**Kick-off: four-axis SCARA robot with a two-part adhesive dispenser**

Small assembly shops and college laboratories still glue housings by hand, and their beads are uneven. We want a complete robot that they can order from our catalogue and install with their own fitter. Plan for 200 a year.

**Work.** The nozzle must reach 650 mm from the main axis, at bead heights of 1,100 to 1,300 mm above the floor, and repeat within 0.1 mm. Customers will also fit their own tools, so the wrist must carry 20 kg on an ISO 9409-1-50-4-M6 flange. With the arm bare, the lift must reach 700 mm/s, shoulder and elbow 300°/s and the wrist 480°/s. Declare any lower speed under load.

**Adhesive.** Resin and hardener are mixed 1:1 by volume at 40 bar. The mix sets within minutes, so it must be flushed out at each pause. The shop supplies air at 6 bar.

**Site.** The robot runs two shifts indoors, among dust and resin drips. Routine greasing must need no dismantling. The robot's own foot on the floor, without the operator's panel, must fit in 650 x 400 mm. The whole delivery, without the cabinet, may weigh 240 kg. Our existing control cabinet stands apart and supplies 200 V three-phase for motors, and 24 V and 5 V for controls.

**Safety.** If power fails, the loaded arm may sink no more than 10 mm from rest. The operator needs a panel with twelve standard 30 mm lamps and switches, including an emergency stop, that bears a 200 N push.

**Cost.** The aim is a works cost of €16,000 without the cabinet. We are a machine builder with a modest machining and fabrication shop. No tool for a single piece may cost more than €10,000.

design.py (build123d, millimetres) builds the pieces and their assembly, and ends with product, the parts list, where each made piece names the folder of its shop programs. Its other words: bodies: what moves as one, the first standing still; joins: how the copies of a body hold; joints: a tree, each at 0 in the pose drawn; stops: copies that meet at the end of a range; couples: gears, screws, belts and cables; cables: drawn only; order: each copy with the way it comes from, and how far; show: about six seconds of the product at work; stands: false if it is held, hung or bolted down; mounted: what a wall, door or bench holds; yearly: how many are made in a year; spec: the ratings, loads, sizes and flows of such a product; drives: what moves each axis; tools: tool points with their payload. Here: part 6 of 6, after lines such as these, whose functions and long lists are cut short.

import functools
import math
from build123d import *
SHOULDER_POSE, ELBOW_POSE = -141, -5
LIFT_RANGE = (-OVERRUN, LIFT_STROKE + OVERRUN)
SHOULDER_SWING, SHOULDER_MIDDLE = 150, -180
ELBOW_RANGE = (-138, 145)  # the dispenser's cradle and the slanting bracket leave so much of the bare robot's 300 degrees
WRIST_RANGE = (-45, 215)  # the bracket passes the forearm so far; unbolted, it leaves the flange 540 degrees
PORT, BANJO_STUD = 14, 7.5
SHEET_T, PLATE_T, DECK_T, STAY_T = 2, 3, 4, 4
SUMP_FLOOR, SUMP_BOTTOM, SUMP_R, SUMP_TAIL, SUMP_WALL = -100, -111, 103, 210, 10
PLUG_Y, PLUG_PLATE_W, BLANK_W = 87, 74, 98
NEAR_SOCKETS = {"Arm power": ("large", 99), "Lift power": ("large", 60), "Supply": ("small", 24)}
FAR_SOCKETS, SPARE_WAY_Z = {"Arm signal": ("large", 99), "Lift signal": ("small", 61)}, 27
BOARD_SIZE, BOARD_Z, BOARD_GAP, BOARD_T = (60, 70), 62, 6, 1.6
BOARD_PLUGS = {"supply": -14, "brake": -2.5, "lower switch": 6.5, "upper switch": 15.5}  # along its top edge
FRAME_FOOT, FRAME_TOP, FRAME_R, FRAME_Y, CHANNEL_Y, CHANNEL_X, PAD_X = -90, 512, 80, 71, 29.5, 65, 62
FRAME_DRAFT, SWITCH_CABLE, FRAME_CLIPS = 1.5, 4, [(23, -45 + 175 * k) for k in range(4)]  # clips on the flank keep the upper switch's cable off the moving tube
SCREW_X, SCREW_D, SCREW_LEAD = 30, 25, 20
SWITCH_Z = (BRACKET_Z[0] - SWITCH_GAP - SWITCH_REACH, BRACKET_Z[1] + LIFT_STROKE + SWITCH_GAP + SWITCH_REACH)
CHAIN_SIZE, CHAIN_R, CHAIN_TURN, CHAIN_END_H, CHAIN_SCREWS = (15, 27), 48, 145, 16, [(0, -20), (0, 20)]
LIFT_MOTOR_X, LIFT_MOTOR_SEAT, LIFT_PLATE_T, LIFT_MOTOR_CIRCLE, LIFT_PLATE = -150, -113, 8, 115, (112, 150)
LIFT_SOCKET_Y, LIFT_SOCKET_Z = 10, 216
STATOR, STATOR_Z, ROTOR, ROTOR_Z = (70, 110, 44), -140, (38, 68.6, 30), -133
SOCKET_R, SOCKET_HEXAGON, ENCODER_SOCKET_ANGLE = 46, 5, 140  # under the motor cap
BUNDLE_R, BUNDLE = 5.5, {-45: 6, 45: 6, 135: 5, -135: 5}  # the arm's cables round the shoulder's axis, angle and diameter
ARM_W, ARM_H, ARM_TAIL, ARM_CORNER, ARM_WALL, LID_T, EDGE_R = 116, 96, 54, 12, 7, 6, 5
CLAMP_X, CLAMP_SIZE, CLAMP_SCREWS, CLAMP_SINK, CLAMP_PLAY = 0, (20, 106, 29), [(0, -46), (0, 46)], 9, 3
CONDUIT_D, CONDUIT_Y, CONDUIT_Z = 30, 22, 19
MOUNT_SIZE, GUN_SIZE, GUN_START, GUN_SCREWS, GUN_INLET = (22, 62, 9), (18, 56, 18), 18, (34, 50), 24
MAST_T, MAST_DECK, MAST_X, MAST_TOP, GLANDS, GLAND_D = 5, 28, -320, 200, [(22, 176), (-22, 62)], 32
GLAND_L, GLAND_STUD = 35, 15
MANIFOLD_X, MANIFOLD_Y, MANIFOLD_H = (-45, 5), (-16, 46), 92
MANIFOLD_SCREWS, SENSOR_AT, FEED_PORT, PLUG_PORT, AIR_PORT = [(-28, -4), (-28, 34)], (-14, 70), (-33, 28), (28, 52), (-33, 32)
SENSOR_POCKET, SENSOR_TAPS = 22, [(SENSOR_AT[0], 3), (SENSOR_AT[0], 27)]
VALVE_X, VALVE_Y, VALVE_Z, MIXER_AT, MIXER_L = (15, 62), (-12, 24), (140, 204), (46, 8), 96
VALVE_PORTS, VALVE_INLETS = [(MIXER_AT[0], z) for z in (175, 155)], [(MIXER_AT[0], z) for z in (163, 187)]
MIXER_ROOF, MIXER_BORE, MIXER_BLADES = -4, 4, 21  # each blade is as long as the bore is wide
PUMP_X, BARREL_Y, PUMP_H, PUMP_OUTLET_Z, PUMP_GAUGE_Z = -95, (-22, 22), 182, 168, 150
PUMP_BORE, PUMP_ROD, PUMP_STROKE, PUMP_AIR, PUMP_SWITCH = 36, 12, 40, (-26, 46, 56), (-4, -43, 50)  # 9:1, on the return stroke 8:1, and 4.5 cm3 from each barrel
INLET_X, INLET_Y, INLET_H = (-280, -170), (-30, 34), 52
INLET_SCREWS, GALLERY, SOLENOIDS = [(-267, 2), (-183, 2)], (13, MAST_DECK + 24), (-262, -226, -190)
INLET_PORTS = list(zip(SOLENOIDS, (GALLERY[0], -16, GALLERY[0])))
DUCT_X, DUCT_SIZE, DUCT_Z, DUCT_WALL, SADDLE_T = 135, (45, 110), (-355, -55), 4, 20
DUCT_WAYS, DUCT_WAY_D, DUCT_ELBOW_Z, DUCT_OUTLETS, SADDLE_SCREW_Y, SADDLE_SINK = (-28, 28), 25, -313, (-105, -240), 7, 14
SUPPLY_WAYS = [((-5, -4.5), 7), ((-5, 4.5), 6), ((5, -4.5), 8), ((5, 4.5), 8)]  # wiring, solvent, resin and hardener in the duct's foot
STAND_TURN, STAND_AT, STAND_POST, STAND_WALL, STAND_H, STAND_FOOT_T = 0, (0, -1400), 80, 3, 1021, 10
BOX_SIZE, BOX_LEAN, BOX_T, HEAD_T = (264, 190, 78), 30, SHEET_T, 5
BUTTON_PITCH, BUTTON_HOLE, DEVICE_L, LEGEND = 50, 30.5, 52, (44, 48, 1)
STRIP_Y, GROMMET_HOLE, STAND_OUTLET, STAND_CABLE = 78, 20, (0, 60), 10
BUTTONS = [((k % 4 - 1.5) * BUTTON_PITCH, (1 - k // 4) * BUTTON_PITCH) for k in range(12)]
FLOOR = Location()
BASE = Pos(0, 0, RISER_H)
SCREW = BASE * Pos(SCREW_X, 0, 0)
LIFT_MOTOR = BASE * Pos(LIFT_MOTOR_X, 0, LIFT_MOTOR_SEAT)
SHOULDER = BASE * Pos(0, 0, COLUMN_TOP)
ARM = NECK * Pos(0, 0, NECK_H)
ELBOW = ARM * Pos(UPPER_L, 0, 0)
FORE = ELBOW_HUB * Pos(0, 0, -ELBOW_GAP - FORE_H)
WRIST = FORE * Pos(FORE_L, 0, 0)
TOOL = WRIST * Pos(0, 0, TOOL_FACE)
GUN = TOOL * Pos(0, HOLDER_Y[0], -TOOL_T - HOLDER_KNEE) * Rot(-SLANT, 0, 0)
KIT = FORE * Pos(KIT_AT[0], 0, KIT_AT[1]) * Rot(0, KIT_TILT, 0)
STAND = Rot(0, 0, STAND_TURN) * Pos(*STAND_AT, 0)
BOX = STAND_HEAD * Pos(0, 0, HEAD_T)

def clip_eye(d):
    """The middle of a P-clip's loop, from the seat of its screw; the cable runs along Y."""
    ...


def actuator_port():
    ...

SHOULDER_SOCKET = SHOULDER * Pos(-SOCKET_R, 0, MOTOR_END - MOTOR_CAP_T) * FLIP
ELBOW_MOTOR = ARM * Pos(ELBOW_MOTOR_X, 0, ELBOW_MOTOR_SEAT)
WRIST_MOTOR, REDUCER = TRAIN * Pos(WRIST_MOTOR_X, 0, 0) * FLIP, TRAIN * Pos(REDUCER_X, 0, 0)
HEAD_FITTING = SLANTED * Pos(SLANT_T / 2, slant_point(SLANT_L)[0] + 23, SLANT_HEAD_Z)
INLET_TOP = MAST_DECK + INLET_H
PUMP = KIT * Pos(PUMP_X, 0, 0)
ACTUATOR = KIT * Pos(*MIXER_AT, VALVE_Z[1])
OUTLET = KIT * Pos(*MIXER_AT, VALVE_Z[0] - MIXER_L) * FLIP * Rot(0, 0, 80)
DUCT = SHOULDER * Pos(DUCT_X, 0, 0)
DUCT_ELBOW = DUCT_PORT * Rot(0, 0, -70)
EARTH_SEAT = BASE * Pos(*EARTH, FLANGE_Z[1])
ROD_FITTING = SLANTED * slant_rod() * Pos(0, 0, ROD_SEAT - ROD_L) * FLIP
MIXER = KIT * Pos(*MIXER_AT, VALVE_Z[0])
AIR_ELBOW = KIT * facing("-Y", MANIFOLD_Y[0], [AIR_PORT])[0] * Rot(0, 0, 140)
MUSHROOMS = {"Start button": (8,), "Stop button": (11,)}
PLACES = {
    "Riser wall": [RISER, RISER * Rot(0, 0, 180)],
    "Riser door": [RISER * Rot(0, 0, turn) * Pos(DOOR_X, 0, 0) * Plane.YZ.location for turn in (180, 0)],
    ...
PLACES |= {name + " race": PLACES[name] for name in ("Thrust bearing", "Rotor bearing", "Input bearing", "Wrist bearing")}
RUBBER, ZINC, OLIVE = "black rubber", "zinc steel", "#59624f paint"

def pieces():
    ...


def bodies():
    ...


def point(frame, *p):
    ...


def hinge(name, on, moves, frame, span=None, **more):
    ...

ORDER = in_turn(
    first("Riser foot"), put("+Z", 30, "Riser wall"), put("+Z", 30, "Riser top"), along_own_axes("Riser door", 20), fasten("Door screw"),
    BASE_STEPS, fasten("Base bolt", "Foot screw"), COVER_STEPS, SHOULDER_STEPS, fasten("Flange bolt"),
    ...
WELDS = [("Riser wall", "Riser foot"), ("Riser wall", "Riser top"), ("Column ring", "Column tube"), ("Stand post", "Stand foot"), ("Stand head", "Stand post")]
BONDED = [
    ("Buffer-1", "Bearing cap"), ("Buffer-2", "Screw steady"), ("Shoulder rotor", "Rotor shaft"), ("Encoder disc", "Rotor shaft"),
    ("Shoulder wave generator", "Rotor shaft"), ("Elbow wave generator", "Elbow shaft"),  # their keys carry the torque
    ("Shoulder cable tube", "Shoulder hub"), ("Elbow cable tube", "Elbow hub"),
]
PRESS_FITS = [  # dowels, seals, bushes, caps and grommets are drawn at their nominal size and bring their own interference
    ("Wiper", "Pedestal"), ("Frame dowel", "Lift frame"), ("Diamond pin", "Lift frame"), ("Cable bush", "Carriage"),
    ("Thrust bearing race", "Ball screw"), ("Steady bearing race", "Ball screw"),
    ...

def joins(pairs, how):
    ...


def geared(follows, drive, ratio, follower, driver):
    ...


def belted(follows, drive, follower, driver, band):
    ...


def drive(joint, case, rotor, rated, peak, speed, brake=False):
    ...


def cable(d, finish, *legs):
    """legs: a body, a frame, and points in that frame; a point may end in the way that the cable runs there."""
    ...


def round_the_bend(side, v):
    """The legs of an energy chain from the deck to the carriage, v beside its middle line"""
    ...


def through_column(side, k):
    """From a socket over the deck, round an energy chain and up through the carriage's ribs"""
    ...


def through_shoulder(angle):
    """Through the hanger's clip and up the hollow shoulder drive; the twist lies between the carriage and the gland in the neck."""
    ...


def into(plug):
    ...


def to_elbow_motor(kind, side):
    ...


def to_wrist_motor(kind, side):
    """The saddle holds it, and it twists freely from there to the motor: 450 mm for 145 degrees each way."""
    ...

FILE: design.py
def plug_lead(y, z, reach, d):
    return cable(d, RUBBER, ("base", BASE, (-325, y, z, "-X"), (-325 - reach, y, z - 1.3 * reach, "-Z")), ("base", FLOOR, (-325 - reach, y, 90, "-Z"), (-410 - reach, y, d / 2, "-X"), (-560, y, d / 2, "-X")))


def from_board(plug, side):
    y = BOARD_PLUGS[plug]
    return "base", BASE, (-227, y, BOARD_Z + BOARD_SIZE[1] / 2 - 2, "+Z"), (-214, y + side * 14, 117, (0.5, side, 0)), (-206, side * 52 + y / 3, 92, "-Z")


def to_terminal(k, pole, channel=0):
    """One of a panel device's two wires; the stop button has two for each of its channels."""
    (x, y), back, level = BUTTONS[k], BOX_SIZE[2] + SHEET_T - DEVICE_L, 11 - 5 * channel
    x, y = x + 3 * (2 * (k // 4) + pole) - 7.5, y - 5 * channel
    return cable(1.5, ("red plastic", "blue plastic")[pole], ("base", BOX, (x, y, back, "-Z"), (x, y + 15, level, "+Y"), (x, STRIP_Y - 8, level, "+Y")))


def on_kit(d, finish, *points):
    return cable(d, finish, ("forearm", KIT, *points))


def from_solenoid(k):
    return SOLENOIDS[k], INLET_Y[1] + 10, MAST_DECK + 70, "+Z"

def conduit(side, start, loop, outlet):
    """From a gland on the mast, sliding through the guide on the upper arm, round a slack loop behind the column and into the duct.
    The loop holds 1.3 m, of which the shoulder's range takes up to 1 m and the elbow's 0.15."""
    return cable(CONDUIT_D, RIBBED, *start, ("upper arm", ARM, (CLAMP_X + 20, side * CONDUIT_Y, ARM_H + CONDUIT_Z, "-X"), (CLAMP_X - 20, side * CONDUIT_Y, ARM_H + CONDUIT_Z, "-X"),
                                                (-ARM_TAIL - 50, side * CONDUIT_Y + 8, ARM_H + 2)),
                 ("column", SHOULDER, *loop), ("column", DUCT, (0, DUCT_MOUTHS[1], outlet, "-Y")))


def supply_line(k, finish, outlet):
    """From the floor, with slack for the lift, through the duct's foot to the mouth of a conduit."""
    (x, lane), d = SUPPLY_WAYS[k]
    y = DUCT_WAYS[1] + lane
    return cable(d, finish, ("base", FLOOR, (430 + x, 170 + y, d / 2, "-X"), (320 + x, 130 + y, 90, "+Z"), (290 + x, 95 + y, 420), (215 + x, 25 + y / 2, 655)),
                 ("column", DUCT, (x, y, DUCT_Z[0] - 2, "+Z"), (x, y, DUCT_Z[0] + 30, "+Z"), (x, 5 + lane, outlet - 35, "+Z"), *((x, mouth, outlet - lane, "+Y") for mouth in DUCT_MOUTHS)))


POWER, SIGNAL, RIBBED, PALE, HOSE = "#d9741c plastic", "#7d8590 plastic", "#59624f plastic", "#eef0ea plastic", "#4a5245 rubber"
# The controller is a cabinet of its own; its servo amplifiers and supplies reach the robot by five plugs, each with an insert and a key position of its own.
# 200 V three-phase, 13 A peak a pin: arm power socket to the shoulder (4 x 1 mm2, 12 A peak), elbow (4 x 0.75, 6 A) and wrist (4 x 0.5, 3 A) motors;
#   lift power socket to the lift motor (4 x 1.5, 12 A). Each cable's fourth core earths its motor,
#   and a green-yellow wire from the arm power socket earths the base. Fuses and the mains switch are in the cabinet.
# 24 V, 2 A: supply socket to the junction board, which feeds the lift brake (0.5 A) and both overtravel switches;
#   these are in series, and their chain holds in the cabinet's stop relay. A diode and a 47 V zener across the coil let the brake close in 25 ms.
# 5 V, 1 A: arm signal socket to the shoulder, elbow and wrist encoders; lift signal socket to the lift encoder. A battery in the cabinet keeps their turn counts.
# The six cables of the arm are torsion-rated. Each is drawn through chain, ribs, tubes and gland with only its crimped contacts on, staggered in a sleeve
#   as thick as the cable. Its 18 mm plug is put on at the motor: 630 V 12 A with earth for power, and another key for the encoder.
# 24 V, 1 A: stand cable to the lamps and buttons. The stop button's two channels, with the fence's gate switch in series, or the overtravel chain, drop the stop relay. It cuts the brake's and
#   the dispenser's 24 V at once, on the DC side. The amplifiers brake all axes and hold the lift until the brake has closed; after 0.5 s the relay's
#   delayed contacts drop their contactor (stop category 1), whose back contacts short all four motors through braking resistors.
#   In a power cut both drop at once, and the loaded lift sinks under 5 mm from rest.
# 24 V, 0.5 A: duct, lower conduit, to the dispenser's three solenoid valves, two pressure sensors and the pump's stroke sensor.
# Air, 6 bar: duct elbow, upper conduit, check valve, manifold, first ball valve, inlet block. The first solenoid valve opens the cartridge valve.
#   The second feeds the pump and vents it when unpowered, which also takes the pressure off resin and hardener. The second ball valve blows the mixer dry.
# Resin and hardener, 1:1, at most 54 bar behind the pump: upper conduit, a barrel each, cartridge valve, mixer, thin hose, slant head and rod, gun; about 1 cm3/s.
#   A stroke gives 9 cm3, and the pump reverses without a pause to refill. The controller counts its strokes, and stops if the barrels' pressures drift apart.
# Solvent, at most 48 bar behind its pump: lower conduit, third ball valve, flush valve, upper purge port. It clears the 8 cm3 of mixed adhesive in about 10 s at each pause.
LIFT_PLUG_Z, FLOOR_RUN, CONDUIT_MOUTH = LIFT_MOTOR_SEAT + LIFT_SOCKET_Z, SUMP_FLOOR + 2.5, MAST_X - MAST_T - GLAND_L
DUCT_MOUTHS = (DUCT_SIZE[1] / 2 - GLAND_STUD, DUCT_SIZE[1] / 2 + GLAND_L)
CABLES = [
    *(plug_lead(-PLUG_Y, z, reach, d) for (_, z), reach, d in zip(NEAR_SOCKETS.values(), (85, 45, 28), (12, 12, 9))),
    *(plug_lead(PLUG_Y, z, reach, d) for (_, z), reach, d in zip(FAR_SOCKETS.values(), (52, 28), (12, 9))),
    cable(3, "#9fbf2a plastic", ("base", EARTH_SEAT, (0, 18, 2.8, "+Y"), (-2, 28, 18, "+Z")), ("base", BASE, (-125, -104, 70), (-195, -102, 102), (-227, -PLUG_Y - 10, NEAR_SOCKETS["Arm power"][1] + 5, "-X"))),
    *(cable(d, finish, ("base", BASE, (-227, side * PLUG_Y, z, "+X"), (-175, side * (PLUG_Y + 4), z + 28, (1, 0, 0.7))), into(f"Lift {kind} plug"))
      for kind, d, finish, side, z in (("motor", 8, POWER, -1, NEAR_SOCKETS["Lift power"][1]), ("encoder", 6, SIGNAL, 1, FAR_SOCKETS["Lift signal"][1]))),
    *(cable(CHAIN_SIZE[0], "black plastic", *round_the_bend(side, 0)) for side in (-1, 1)),  # energy chains 15 x 27, R48, 340 long
    cable(7, POWER, *through_column(-1, 0), into("Shoulder motor plug")),
    cable(7, POWER, ("column", SHOULDER_SOCKET, (0, 0, -9, "-Z")), ("column", SHOULDER, (-SOCKET_R, 0, STATOR_Z, "+Z"))),  # the stator's leads
    cable(BUNDLE[-45], POWER, *through_column(-1, 1), *through_shoulder(-45), *to_elbow_motor("motor", -1)),
    cable(BUNDLE[135], POWER, *through_column(-1, 2), *through_shoulder(135), *to_wrist_motor("motor", 1)),
    cable(6, SIGNAL, *through_column(1, 0), into("Shoulder encoder plug")),
    cable(BUNDLE[45], SIGNAL, *through_column(1, 1), *through_shoulder(45), *to_elbow_motor("encoder", 1)),
    cable(BUNDLE[-135], SIGNAL, *through_column(1, 2), *through_shoulder(-135), *to_wrist_motor("encoder", -1)),
    cable(5, RUBBER, from_board("supply", -1), ("base", BASE, (-204, -64, 55, "-Z"), (-227, -PLUG_Y, NEAR_SOCKETS["Supply"][1], "-X"))),
    cable(4, RUBBER, from_board("brake", 0)[:3], ("base", BASE, (-211, -1, 114, "+X"), (LIFT_MOTOR_X - 28, 0, LIFT_PLUG_Z, "+X"))),
    cable(SWITCH_CABLE, RUBBER, from_board("lower switch", 1), ("base", BASE, (-200, 66, -60, "-Z"), (-165, 80, FLOOR_RUN, "+X"), (-80, 80, FLOOR_RUN, "+X"), (-32, 28, FLOOR_RUN, (1, -1, 0)), (-12, 10, -70, "+Z"), (-6, 10, SWITCH_Z[0] - 8, "+Z"))),
    cable(SWITCH_CABLE, RUBBER, from_board("upper switch", 1), ("base", BASE, (-200, 72, -60, "-Z"), (-165, 92, FLOOR_RUN, "+X"), (-30, 92, FLOOR_RUN, "+X")),
          *(("base", at, (*clip_eye(SWITCH_CABLE), "-Y")) for at in PLACES["Frame clip"]),
          ("base", BASE, (9, 76, FRAME_TOP - 5, "+Z"), (9, 61, FRAME_TOP + 10, "-Y"), (5, 32, FRAME_TOP + 6, "-Y"), (0, 17, FRAME_TOP - 10, "-Z"), (-4, 15, SWITCH_Z[1] + 8, "-Z"))),
    *(to_terminal(k, pole) for k in range(len(BUTTONS)) for pole in (0, 1)),
    *(to_terminal(*MUSHROOMS["Stop button"], pole, 1) for pole in (0, 1)),
    cable(STAND_CABLE, RUBBER, ("base", BOX, (0, STRIP_Y - 4, 16, "+Z"), (0, (STRIP_Y - 4) / 2, 52, "-Y"), (0, 0, 16, "-Z"), (0, 0, -8, "-Z")),
          ("base", STAND, (0, 0, STAND_H - 90, "-Z"), (0, 0, 95, "-Z"), (0, STAND_POST / 2 - 6, 60, "+Y"), (0, STAND_POST / 2 + 6, 60, "+Y"), (40, 100, 24), (130, 110, 5, "+X"), (260, 110, 5, "+X"))),

    conduit(1, [("forearm", KIT, (CONDUIT_MOUTH, *GLANDS[0], "-X")), ("upper arm", ARM, (415, 16, 350), (340, 20, 312), (290, 21, 265), (215, 6, 190), (120, 21, 150))],
            [(180, 70, 105), (250, 115, -70), (265, 215, -265), (190, 310, -290), (130, 360, -190), (117, 300, -100), (131, 190, -94)], DUCT_OUTLETS[0]),
    conduit(-1, [("forearm", KIT, (CONDUIT_MOUTH, *GLANDS[1], "-X")), ("upper arm", ARM, (240, -30, 200), (148, -25, 155))],
            [(175, 120, 110), (255, 195, -75), (320, 310, -305), (250, 360, -357), (153, 360, -327), (110, 275, -230), (124, 175, -225)], DUCT_OUTLETS[1]),
    cable(20, HOSE, ("column", DUCT_ELBOW, (41, 0, 20, "+X")), ("base", FLOOR, (165, -70, 690), (212, -15, 600), (280, 60, 400, "-Z"), (280, 60, 90, "-Z"), (370, 110, 10, "+X"))),
    cable(11, HOSE, ("column", DUCT, (0, -35, DUCT_ELBOW_Z, "+Y"), (-5, 0, DUCT_ELBOW_Z + 40, "+Z"), (-5, 0, DUCT_OUTLETS[0] - 40, "+Z"), *((-5, mouth, DUCT_OUTLETS[0], "+Y") for mouth in DUCT_MOUTHS))),
    supply_line(0, RUBBER, DUCT_OUTLETS[1]), supply_line(1, PALE, DUCT_OUTLETS[1]), supply_line(2, PALE, DUCT_OUTLETS[0]), supply_line(3, PALE, DUCT_OUTLETS[0]),

    on_kit(11, HOSE, (*FEED_PORT, 160, "+Z"), (-70, 52, 200), (-130, 54, 200), (-210, 40, 197), (MAST_X + 10, 22, 181, "-X"), (CONDUIT_MOUTH, 22, 181, "-X")),
    on_kit(8, "#9aa094 rubber", (PUMP_X - 41, BARREL_Y[0], PUMP_H + 20, "-X"), (-230, -3, 200), (MAST_X + 10, 17, 172, "-X"), (CONDUIT_MOUTH, 17, 172, "-X")),
    on_kit(8, PALE, (PUMP_X - 41, BARREL_Y[1], PUMP_H + 20, "-X"), (-220, 24, 172), (MAST_X + 10, 27, 172, "-X"), (CONDUIT_MOUTH, 27, 172, "-X")),
    *(on_kit(8, PALE, (PUMP_X + 31, y, PUMP_OUTLET_Z, "+X"), (x - 41, VALVE_Y[0] - 20, z, "+X")) for y, (x, z) in zip(BARREL_Y, VALVE_INLETS[::-1])),
    on_kit(4, PALE, (PUMP_X + 29, BARREL_Y[0], PUMP_GAUGE_Z, "+X"), (*SENSOR_TAPS[0], MANIFOLD_H + 20, "-Z")),
    on_kit(4, PALE, (PUMP_X + 29, BARREL_Y[1], PUMP_GAUGE_Z, "+X"), (-53, 35, 150, "+Y"), (-33, 52, 148, "+X"), (-14, 35, 134), (*SENSOR_TAPS[1], MANIFOLD_H + 20, "-Z")),
    cable(10, HOSE, ("forearm", AIR_ELBOW, (41, 0, 20, "+X")), ("forearm", KIT, (-108, -58, 80), (-190, -88, 100), (-240, -80, 130)), ("forearm", PLACES["Inlet elbow"][0], (41, 0, 20, "-X"))),
    cable(6, PALE, ("forearm", PLACES["Inlet elbow"][1], (41, 0, 20, "+X")), ("forearm", KIT, (-150, 10, 136), (-122, 70, 130), (-10, 104, 132), (VALVE_PORTS[1][0], VALVE_Y[1] + 20, VALVE_PORTS[1][1], "-Y"))),
    cable(6, PALE, ("forearm", PLACES["Inlet elbow"][2], (41, 0, 20, "+X")), ("forearm", KIT, (-205, 92, 142), (-265, 72, 130), (-282, 12, 92), (MAST_X + 8, -22, 69, "-X"), (CONDUIT_MOUTH, -22, 69, "-X"))),
    cable(6, PALE, ("forearm", KIT, from_solenoid(1), (-205, 72, 120), (-165, 84, 104), (-130, 78, 68)), ("forearm", PUMP, (*PUMP_AIR, "-Y"))),
    cable(3, "#9aa094 plastic", ("forearm", PUMP, (*PUMP_SWITCH, "-X")), ("forearm", KIT, (-170, -46, 54), (-275, -42, 62), (MAST_X + 8, -30, 65, "-X"), (CONDUIT_MOUTH, -30, 65, "-X"))),
    on_kit(6, PALE, from_solenoid(2), (-168, 58, 120), (-111, 92, 118), (10, 95, 152), (VALVE_PORTS[0][0], VALVE_Y[1] + 20, VALVE_PORTS[0][1], "-Y")),
    cable(6, PALE, ("forearm", KIT, from_solenoid(0), (-235, 74, 128), (-150, 100, 132), (-82, 66, 176), (-58, 24, 220)), ("forearm", ACTUATOR * actuator_port()[0], (0, 0, 36, "-Z"))),
    *(on_kit(4, "black plastic", (CONDUIT_MOUTH, -26 + 4 * k, 60, "+X"), (MAST_X + 8, -26 + 4 * k, 60, "+X"), (-296, 20, 58), (-290, 72, 42), (x - 16, INLET_Y[1] + 56 + 4 * k, GALLERY[1] - 4), (x, INLET_Y[1] + 40, GALLERY[1], "-Y"))
      for k, x in enumerate(SOLENOIDS)),
    on_kit(3, "#9aa094 plastic", (SENSOR_AT[0], MANIFOLD_Y[1] + 51, SENSOR_AT[1], "+Y"), (-45, 135, 54), (-102, 140, 31), (-170, 118, 29), (-258, 104, 33), (-305, 60, 50), (MAST_X + 8, -18, 55, "-X"), (CONDUIT_MOUTH, -18, 55, "-X")),
    on_kit(3, "#9aa094 plastic", (SENSOR_AT[0], MANIFOLD_Y[0] - 51, SENSOR_AT[1], "-Y"), (-12, -85, 92), (-14, -62, 115), (-120, -55, 110), (-280, -44, 80), (MAST_X + 8, -26, 55, "-X"), (CONDUIT_MOUTH, -26, 55, "-X")),
    cable(4, "#7c8575 plastic", ("forearm", OUTLET, (41, 0, 20, "+X")), ("forearm", FORE, (422, -54, 128), (500, -42, 152), (495, -60, 178), (420, -99, 184)),
          ("wrist", HEAD_FITTING, (0, 0, 70, "-Z"), (0, 0, 20, "-Z"))),  # its loop holds 400 mm, of which the wrist's range takes 380
    cable(4, HOSE, ("wrist", ROD_FITTING, (0, 0, 20, "+Z")), ("wrist", TOOL, (20, -66, 1), (33, -55, -32, "-Z")), ("wrist", GUN, (GUN_SIZE[0] / 2 + 10, GUN_INLET, -MOUNT_SIZE[2] - GUN_SIZE[2] / 2, "-X"))),
]

product = {
    "name": "Four-axis SCARA robot with meter-mix dispenser",
    "yearly": 200,
    "pieces": pieces(),
    "bodies": bodies(),
    "joins": joins(WELDS, "weld") + joins(PRESS_FITS, "press") + joins(BONDED, "glue"),
    "joints": [
        {"name": "lift", "type": "slide", "on": "base", "moves": "column", "at": point(SHOULDER, 0, 0, 0), "axis": [0, 0, 1], "range": list(LIFT_RANGE)},
        hinge("shoulder", "column", "upper arm", SHOULDER, [SHOULDER_MIDDLE - SHOULDER_POSE + s * SHOULDER_SWING for s in (-1, 1)]),
        hinge("elbow", "upper arm", "forearm", ELBOW, [angle - ELBOW_POSE for angle in ELBOW_RANGE]),
        hinge("wrist", "forearm", "wrist", WRIST, list(WRIST_RANGE)),
        hinge("lift screw", "base", "lift screw", SCREW),
        hinge("lift rotor", "base", "lift rotor", LIFT_MOTOR),
        hinge("shoulder rotor", "column", "shoulder rotor", SHOULDER),
        hinge("elbow input", "upper arm", "elbow input", ELBOW),
        hinge("elbow rotor", "upper arm", "elbow rotor", ELBOW_MOTOR),
        hinge("reducer output", "forearm", "reducer output", REDUCER),
        hinge("reducer input", "forearm", "reducer input", REDUCER),
        hinge("wrist rotor", "forearm", "wrist rotor", WRIST_MOTOR),
    ],
    "stops": [{"joint": "lift", "at": LIFT_RANGE[0], "between": ["Ball nut-1", "Buffer-1"]}, {"joint": "lift", "at": LIFT_RANGE[1], "between": ["Ball nut-1", "Buffer-2"]}],
    "couples": [
        geared("lift screw", "lift", -360 / SCREW_LEAD, "Ball screw", "Ball nut"),
        belted("lift rotor", "lift screw", "Motor pulley", "Screw pulley", "Lift belt"),
        geared("shoulder rotor", "shoulder", -80, "Shoulder wave generator", "Shoulder flexspline"),
        geared("elbow input", "elbow", -100, "Elbow wave generator", "Elbow flexspline"),
        belted("elbow rotor", "elbow input", "Elbow motor pulley", "Elbow pulley", "Elbow belt"),
        belted("reducer output", "wrist", "Reducer pulley", "Wrist pulley", "Wrist belt"),
        geared("reducer input", "reducer output", -50, "Reducer input", "Reducer output"),
        belted("wrist rotor", "reducer input", "Wrist motor pulley", "Input pulley", "First belt"),
    ],
    "drives": [  # each within what its motor gives and its gear bears; the speeds are the bare arm's, and with 20 kg and a bent elbow the shoulder keeps to 190 degrees a second
        drive("lift", "Lift motor", "Lift motor shaft", 1200, 2500, 700, brake=True),
        drive("shoulder", "Shoulder stator", "Shoulder rotor", 140, 380, 300),
        drive("elbow", "Elbow motor", "Elbow motor shaft", 47, 110, 300),
        drive("wrist", "Wrist motor", "Wrist motor shaft", 11, 23, 480),
    ],
    "tools": [{"on": "Wrist shaft-1", "at": point(TOOL, 0, 0, 0), "payload_kg": 20}],
    "cables": CABLES,
    "order": ORDER,
    "show": [
        {"move": {"lift": 165, "shoulder": -25, "elbow": -50}, "seconds": 1.3},
        {"move": {"lift": 20, "shoulder": -60, "elbow": 70, "wrist": 35}, "seconds": 1.5},
        {"move": {"shoulder": -35, "elbow": 45, "wrist": -35}, "seconds": 1.2, "steady": True},
        {"move": {"lift": 150, "shoulder": -10, "elbow": 20, "wrist": 0}, "seconds": 1},
        {"move": {"lift": 0, "shoulder": 0, "elbow": 0}, "seconds": 1},
    ],
    "stands": False,
    "mounted": ["Riser foot-1", "Stand foot-1"],
    "spec": {
        "grams": 209000,  # 150 kg of robot, and an estimate of 35 for the riser, 15 for the stand and 9 for the dispenser
        "volts": 200,
        "flows": [
            {"of": "adhesive", "bar": 54, "in": point(MIXER, 0, 0, 12), "out": point(MIXER, 0, MIXER_BORE / 4, BANJO_STUD + 2 - MIXER_L), "bore": 4},
            {"of": "adhesive", "bar": 54, "in": point(HEAD_FITTING, 0, 0, -6), "out": point(ROD_FITTING, 0, 0, -6), "bore": 3},
            {"of": "air", "bar": 6, "in": point(KIT, *FEED_PORT, MANIFOLD_H - 12), "out": point(AIR_ELBOW, 0, 0, -12), "bore": 6},
            {"of": "air", "bar": 6, "in": point(KIT, *INLET_PORTS[0], INLET_TOP - 12), "out": point(KIT, *INLET_PORTS[1], INLET_TOP - 12), "bore": 5},
        ],
        "mates": [["Wrist shaft-1", "PCD 50"]],
    },
}
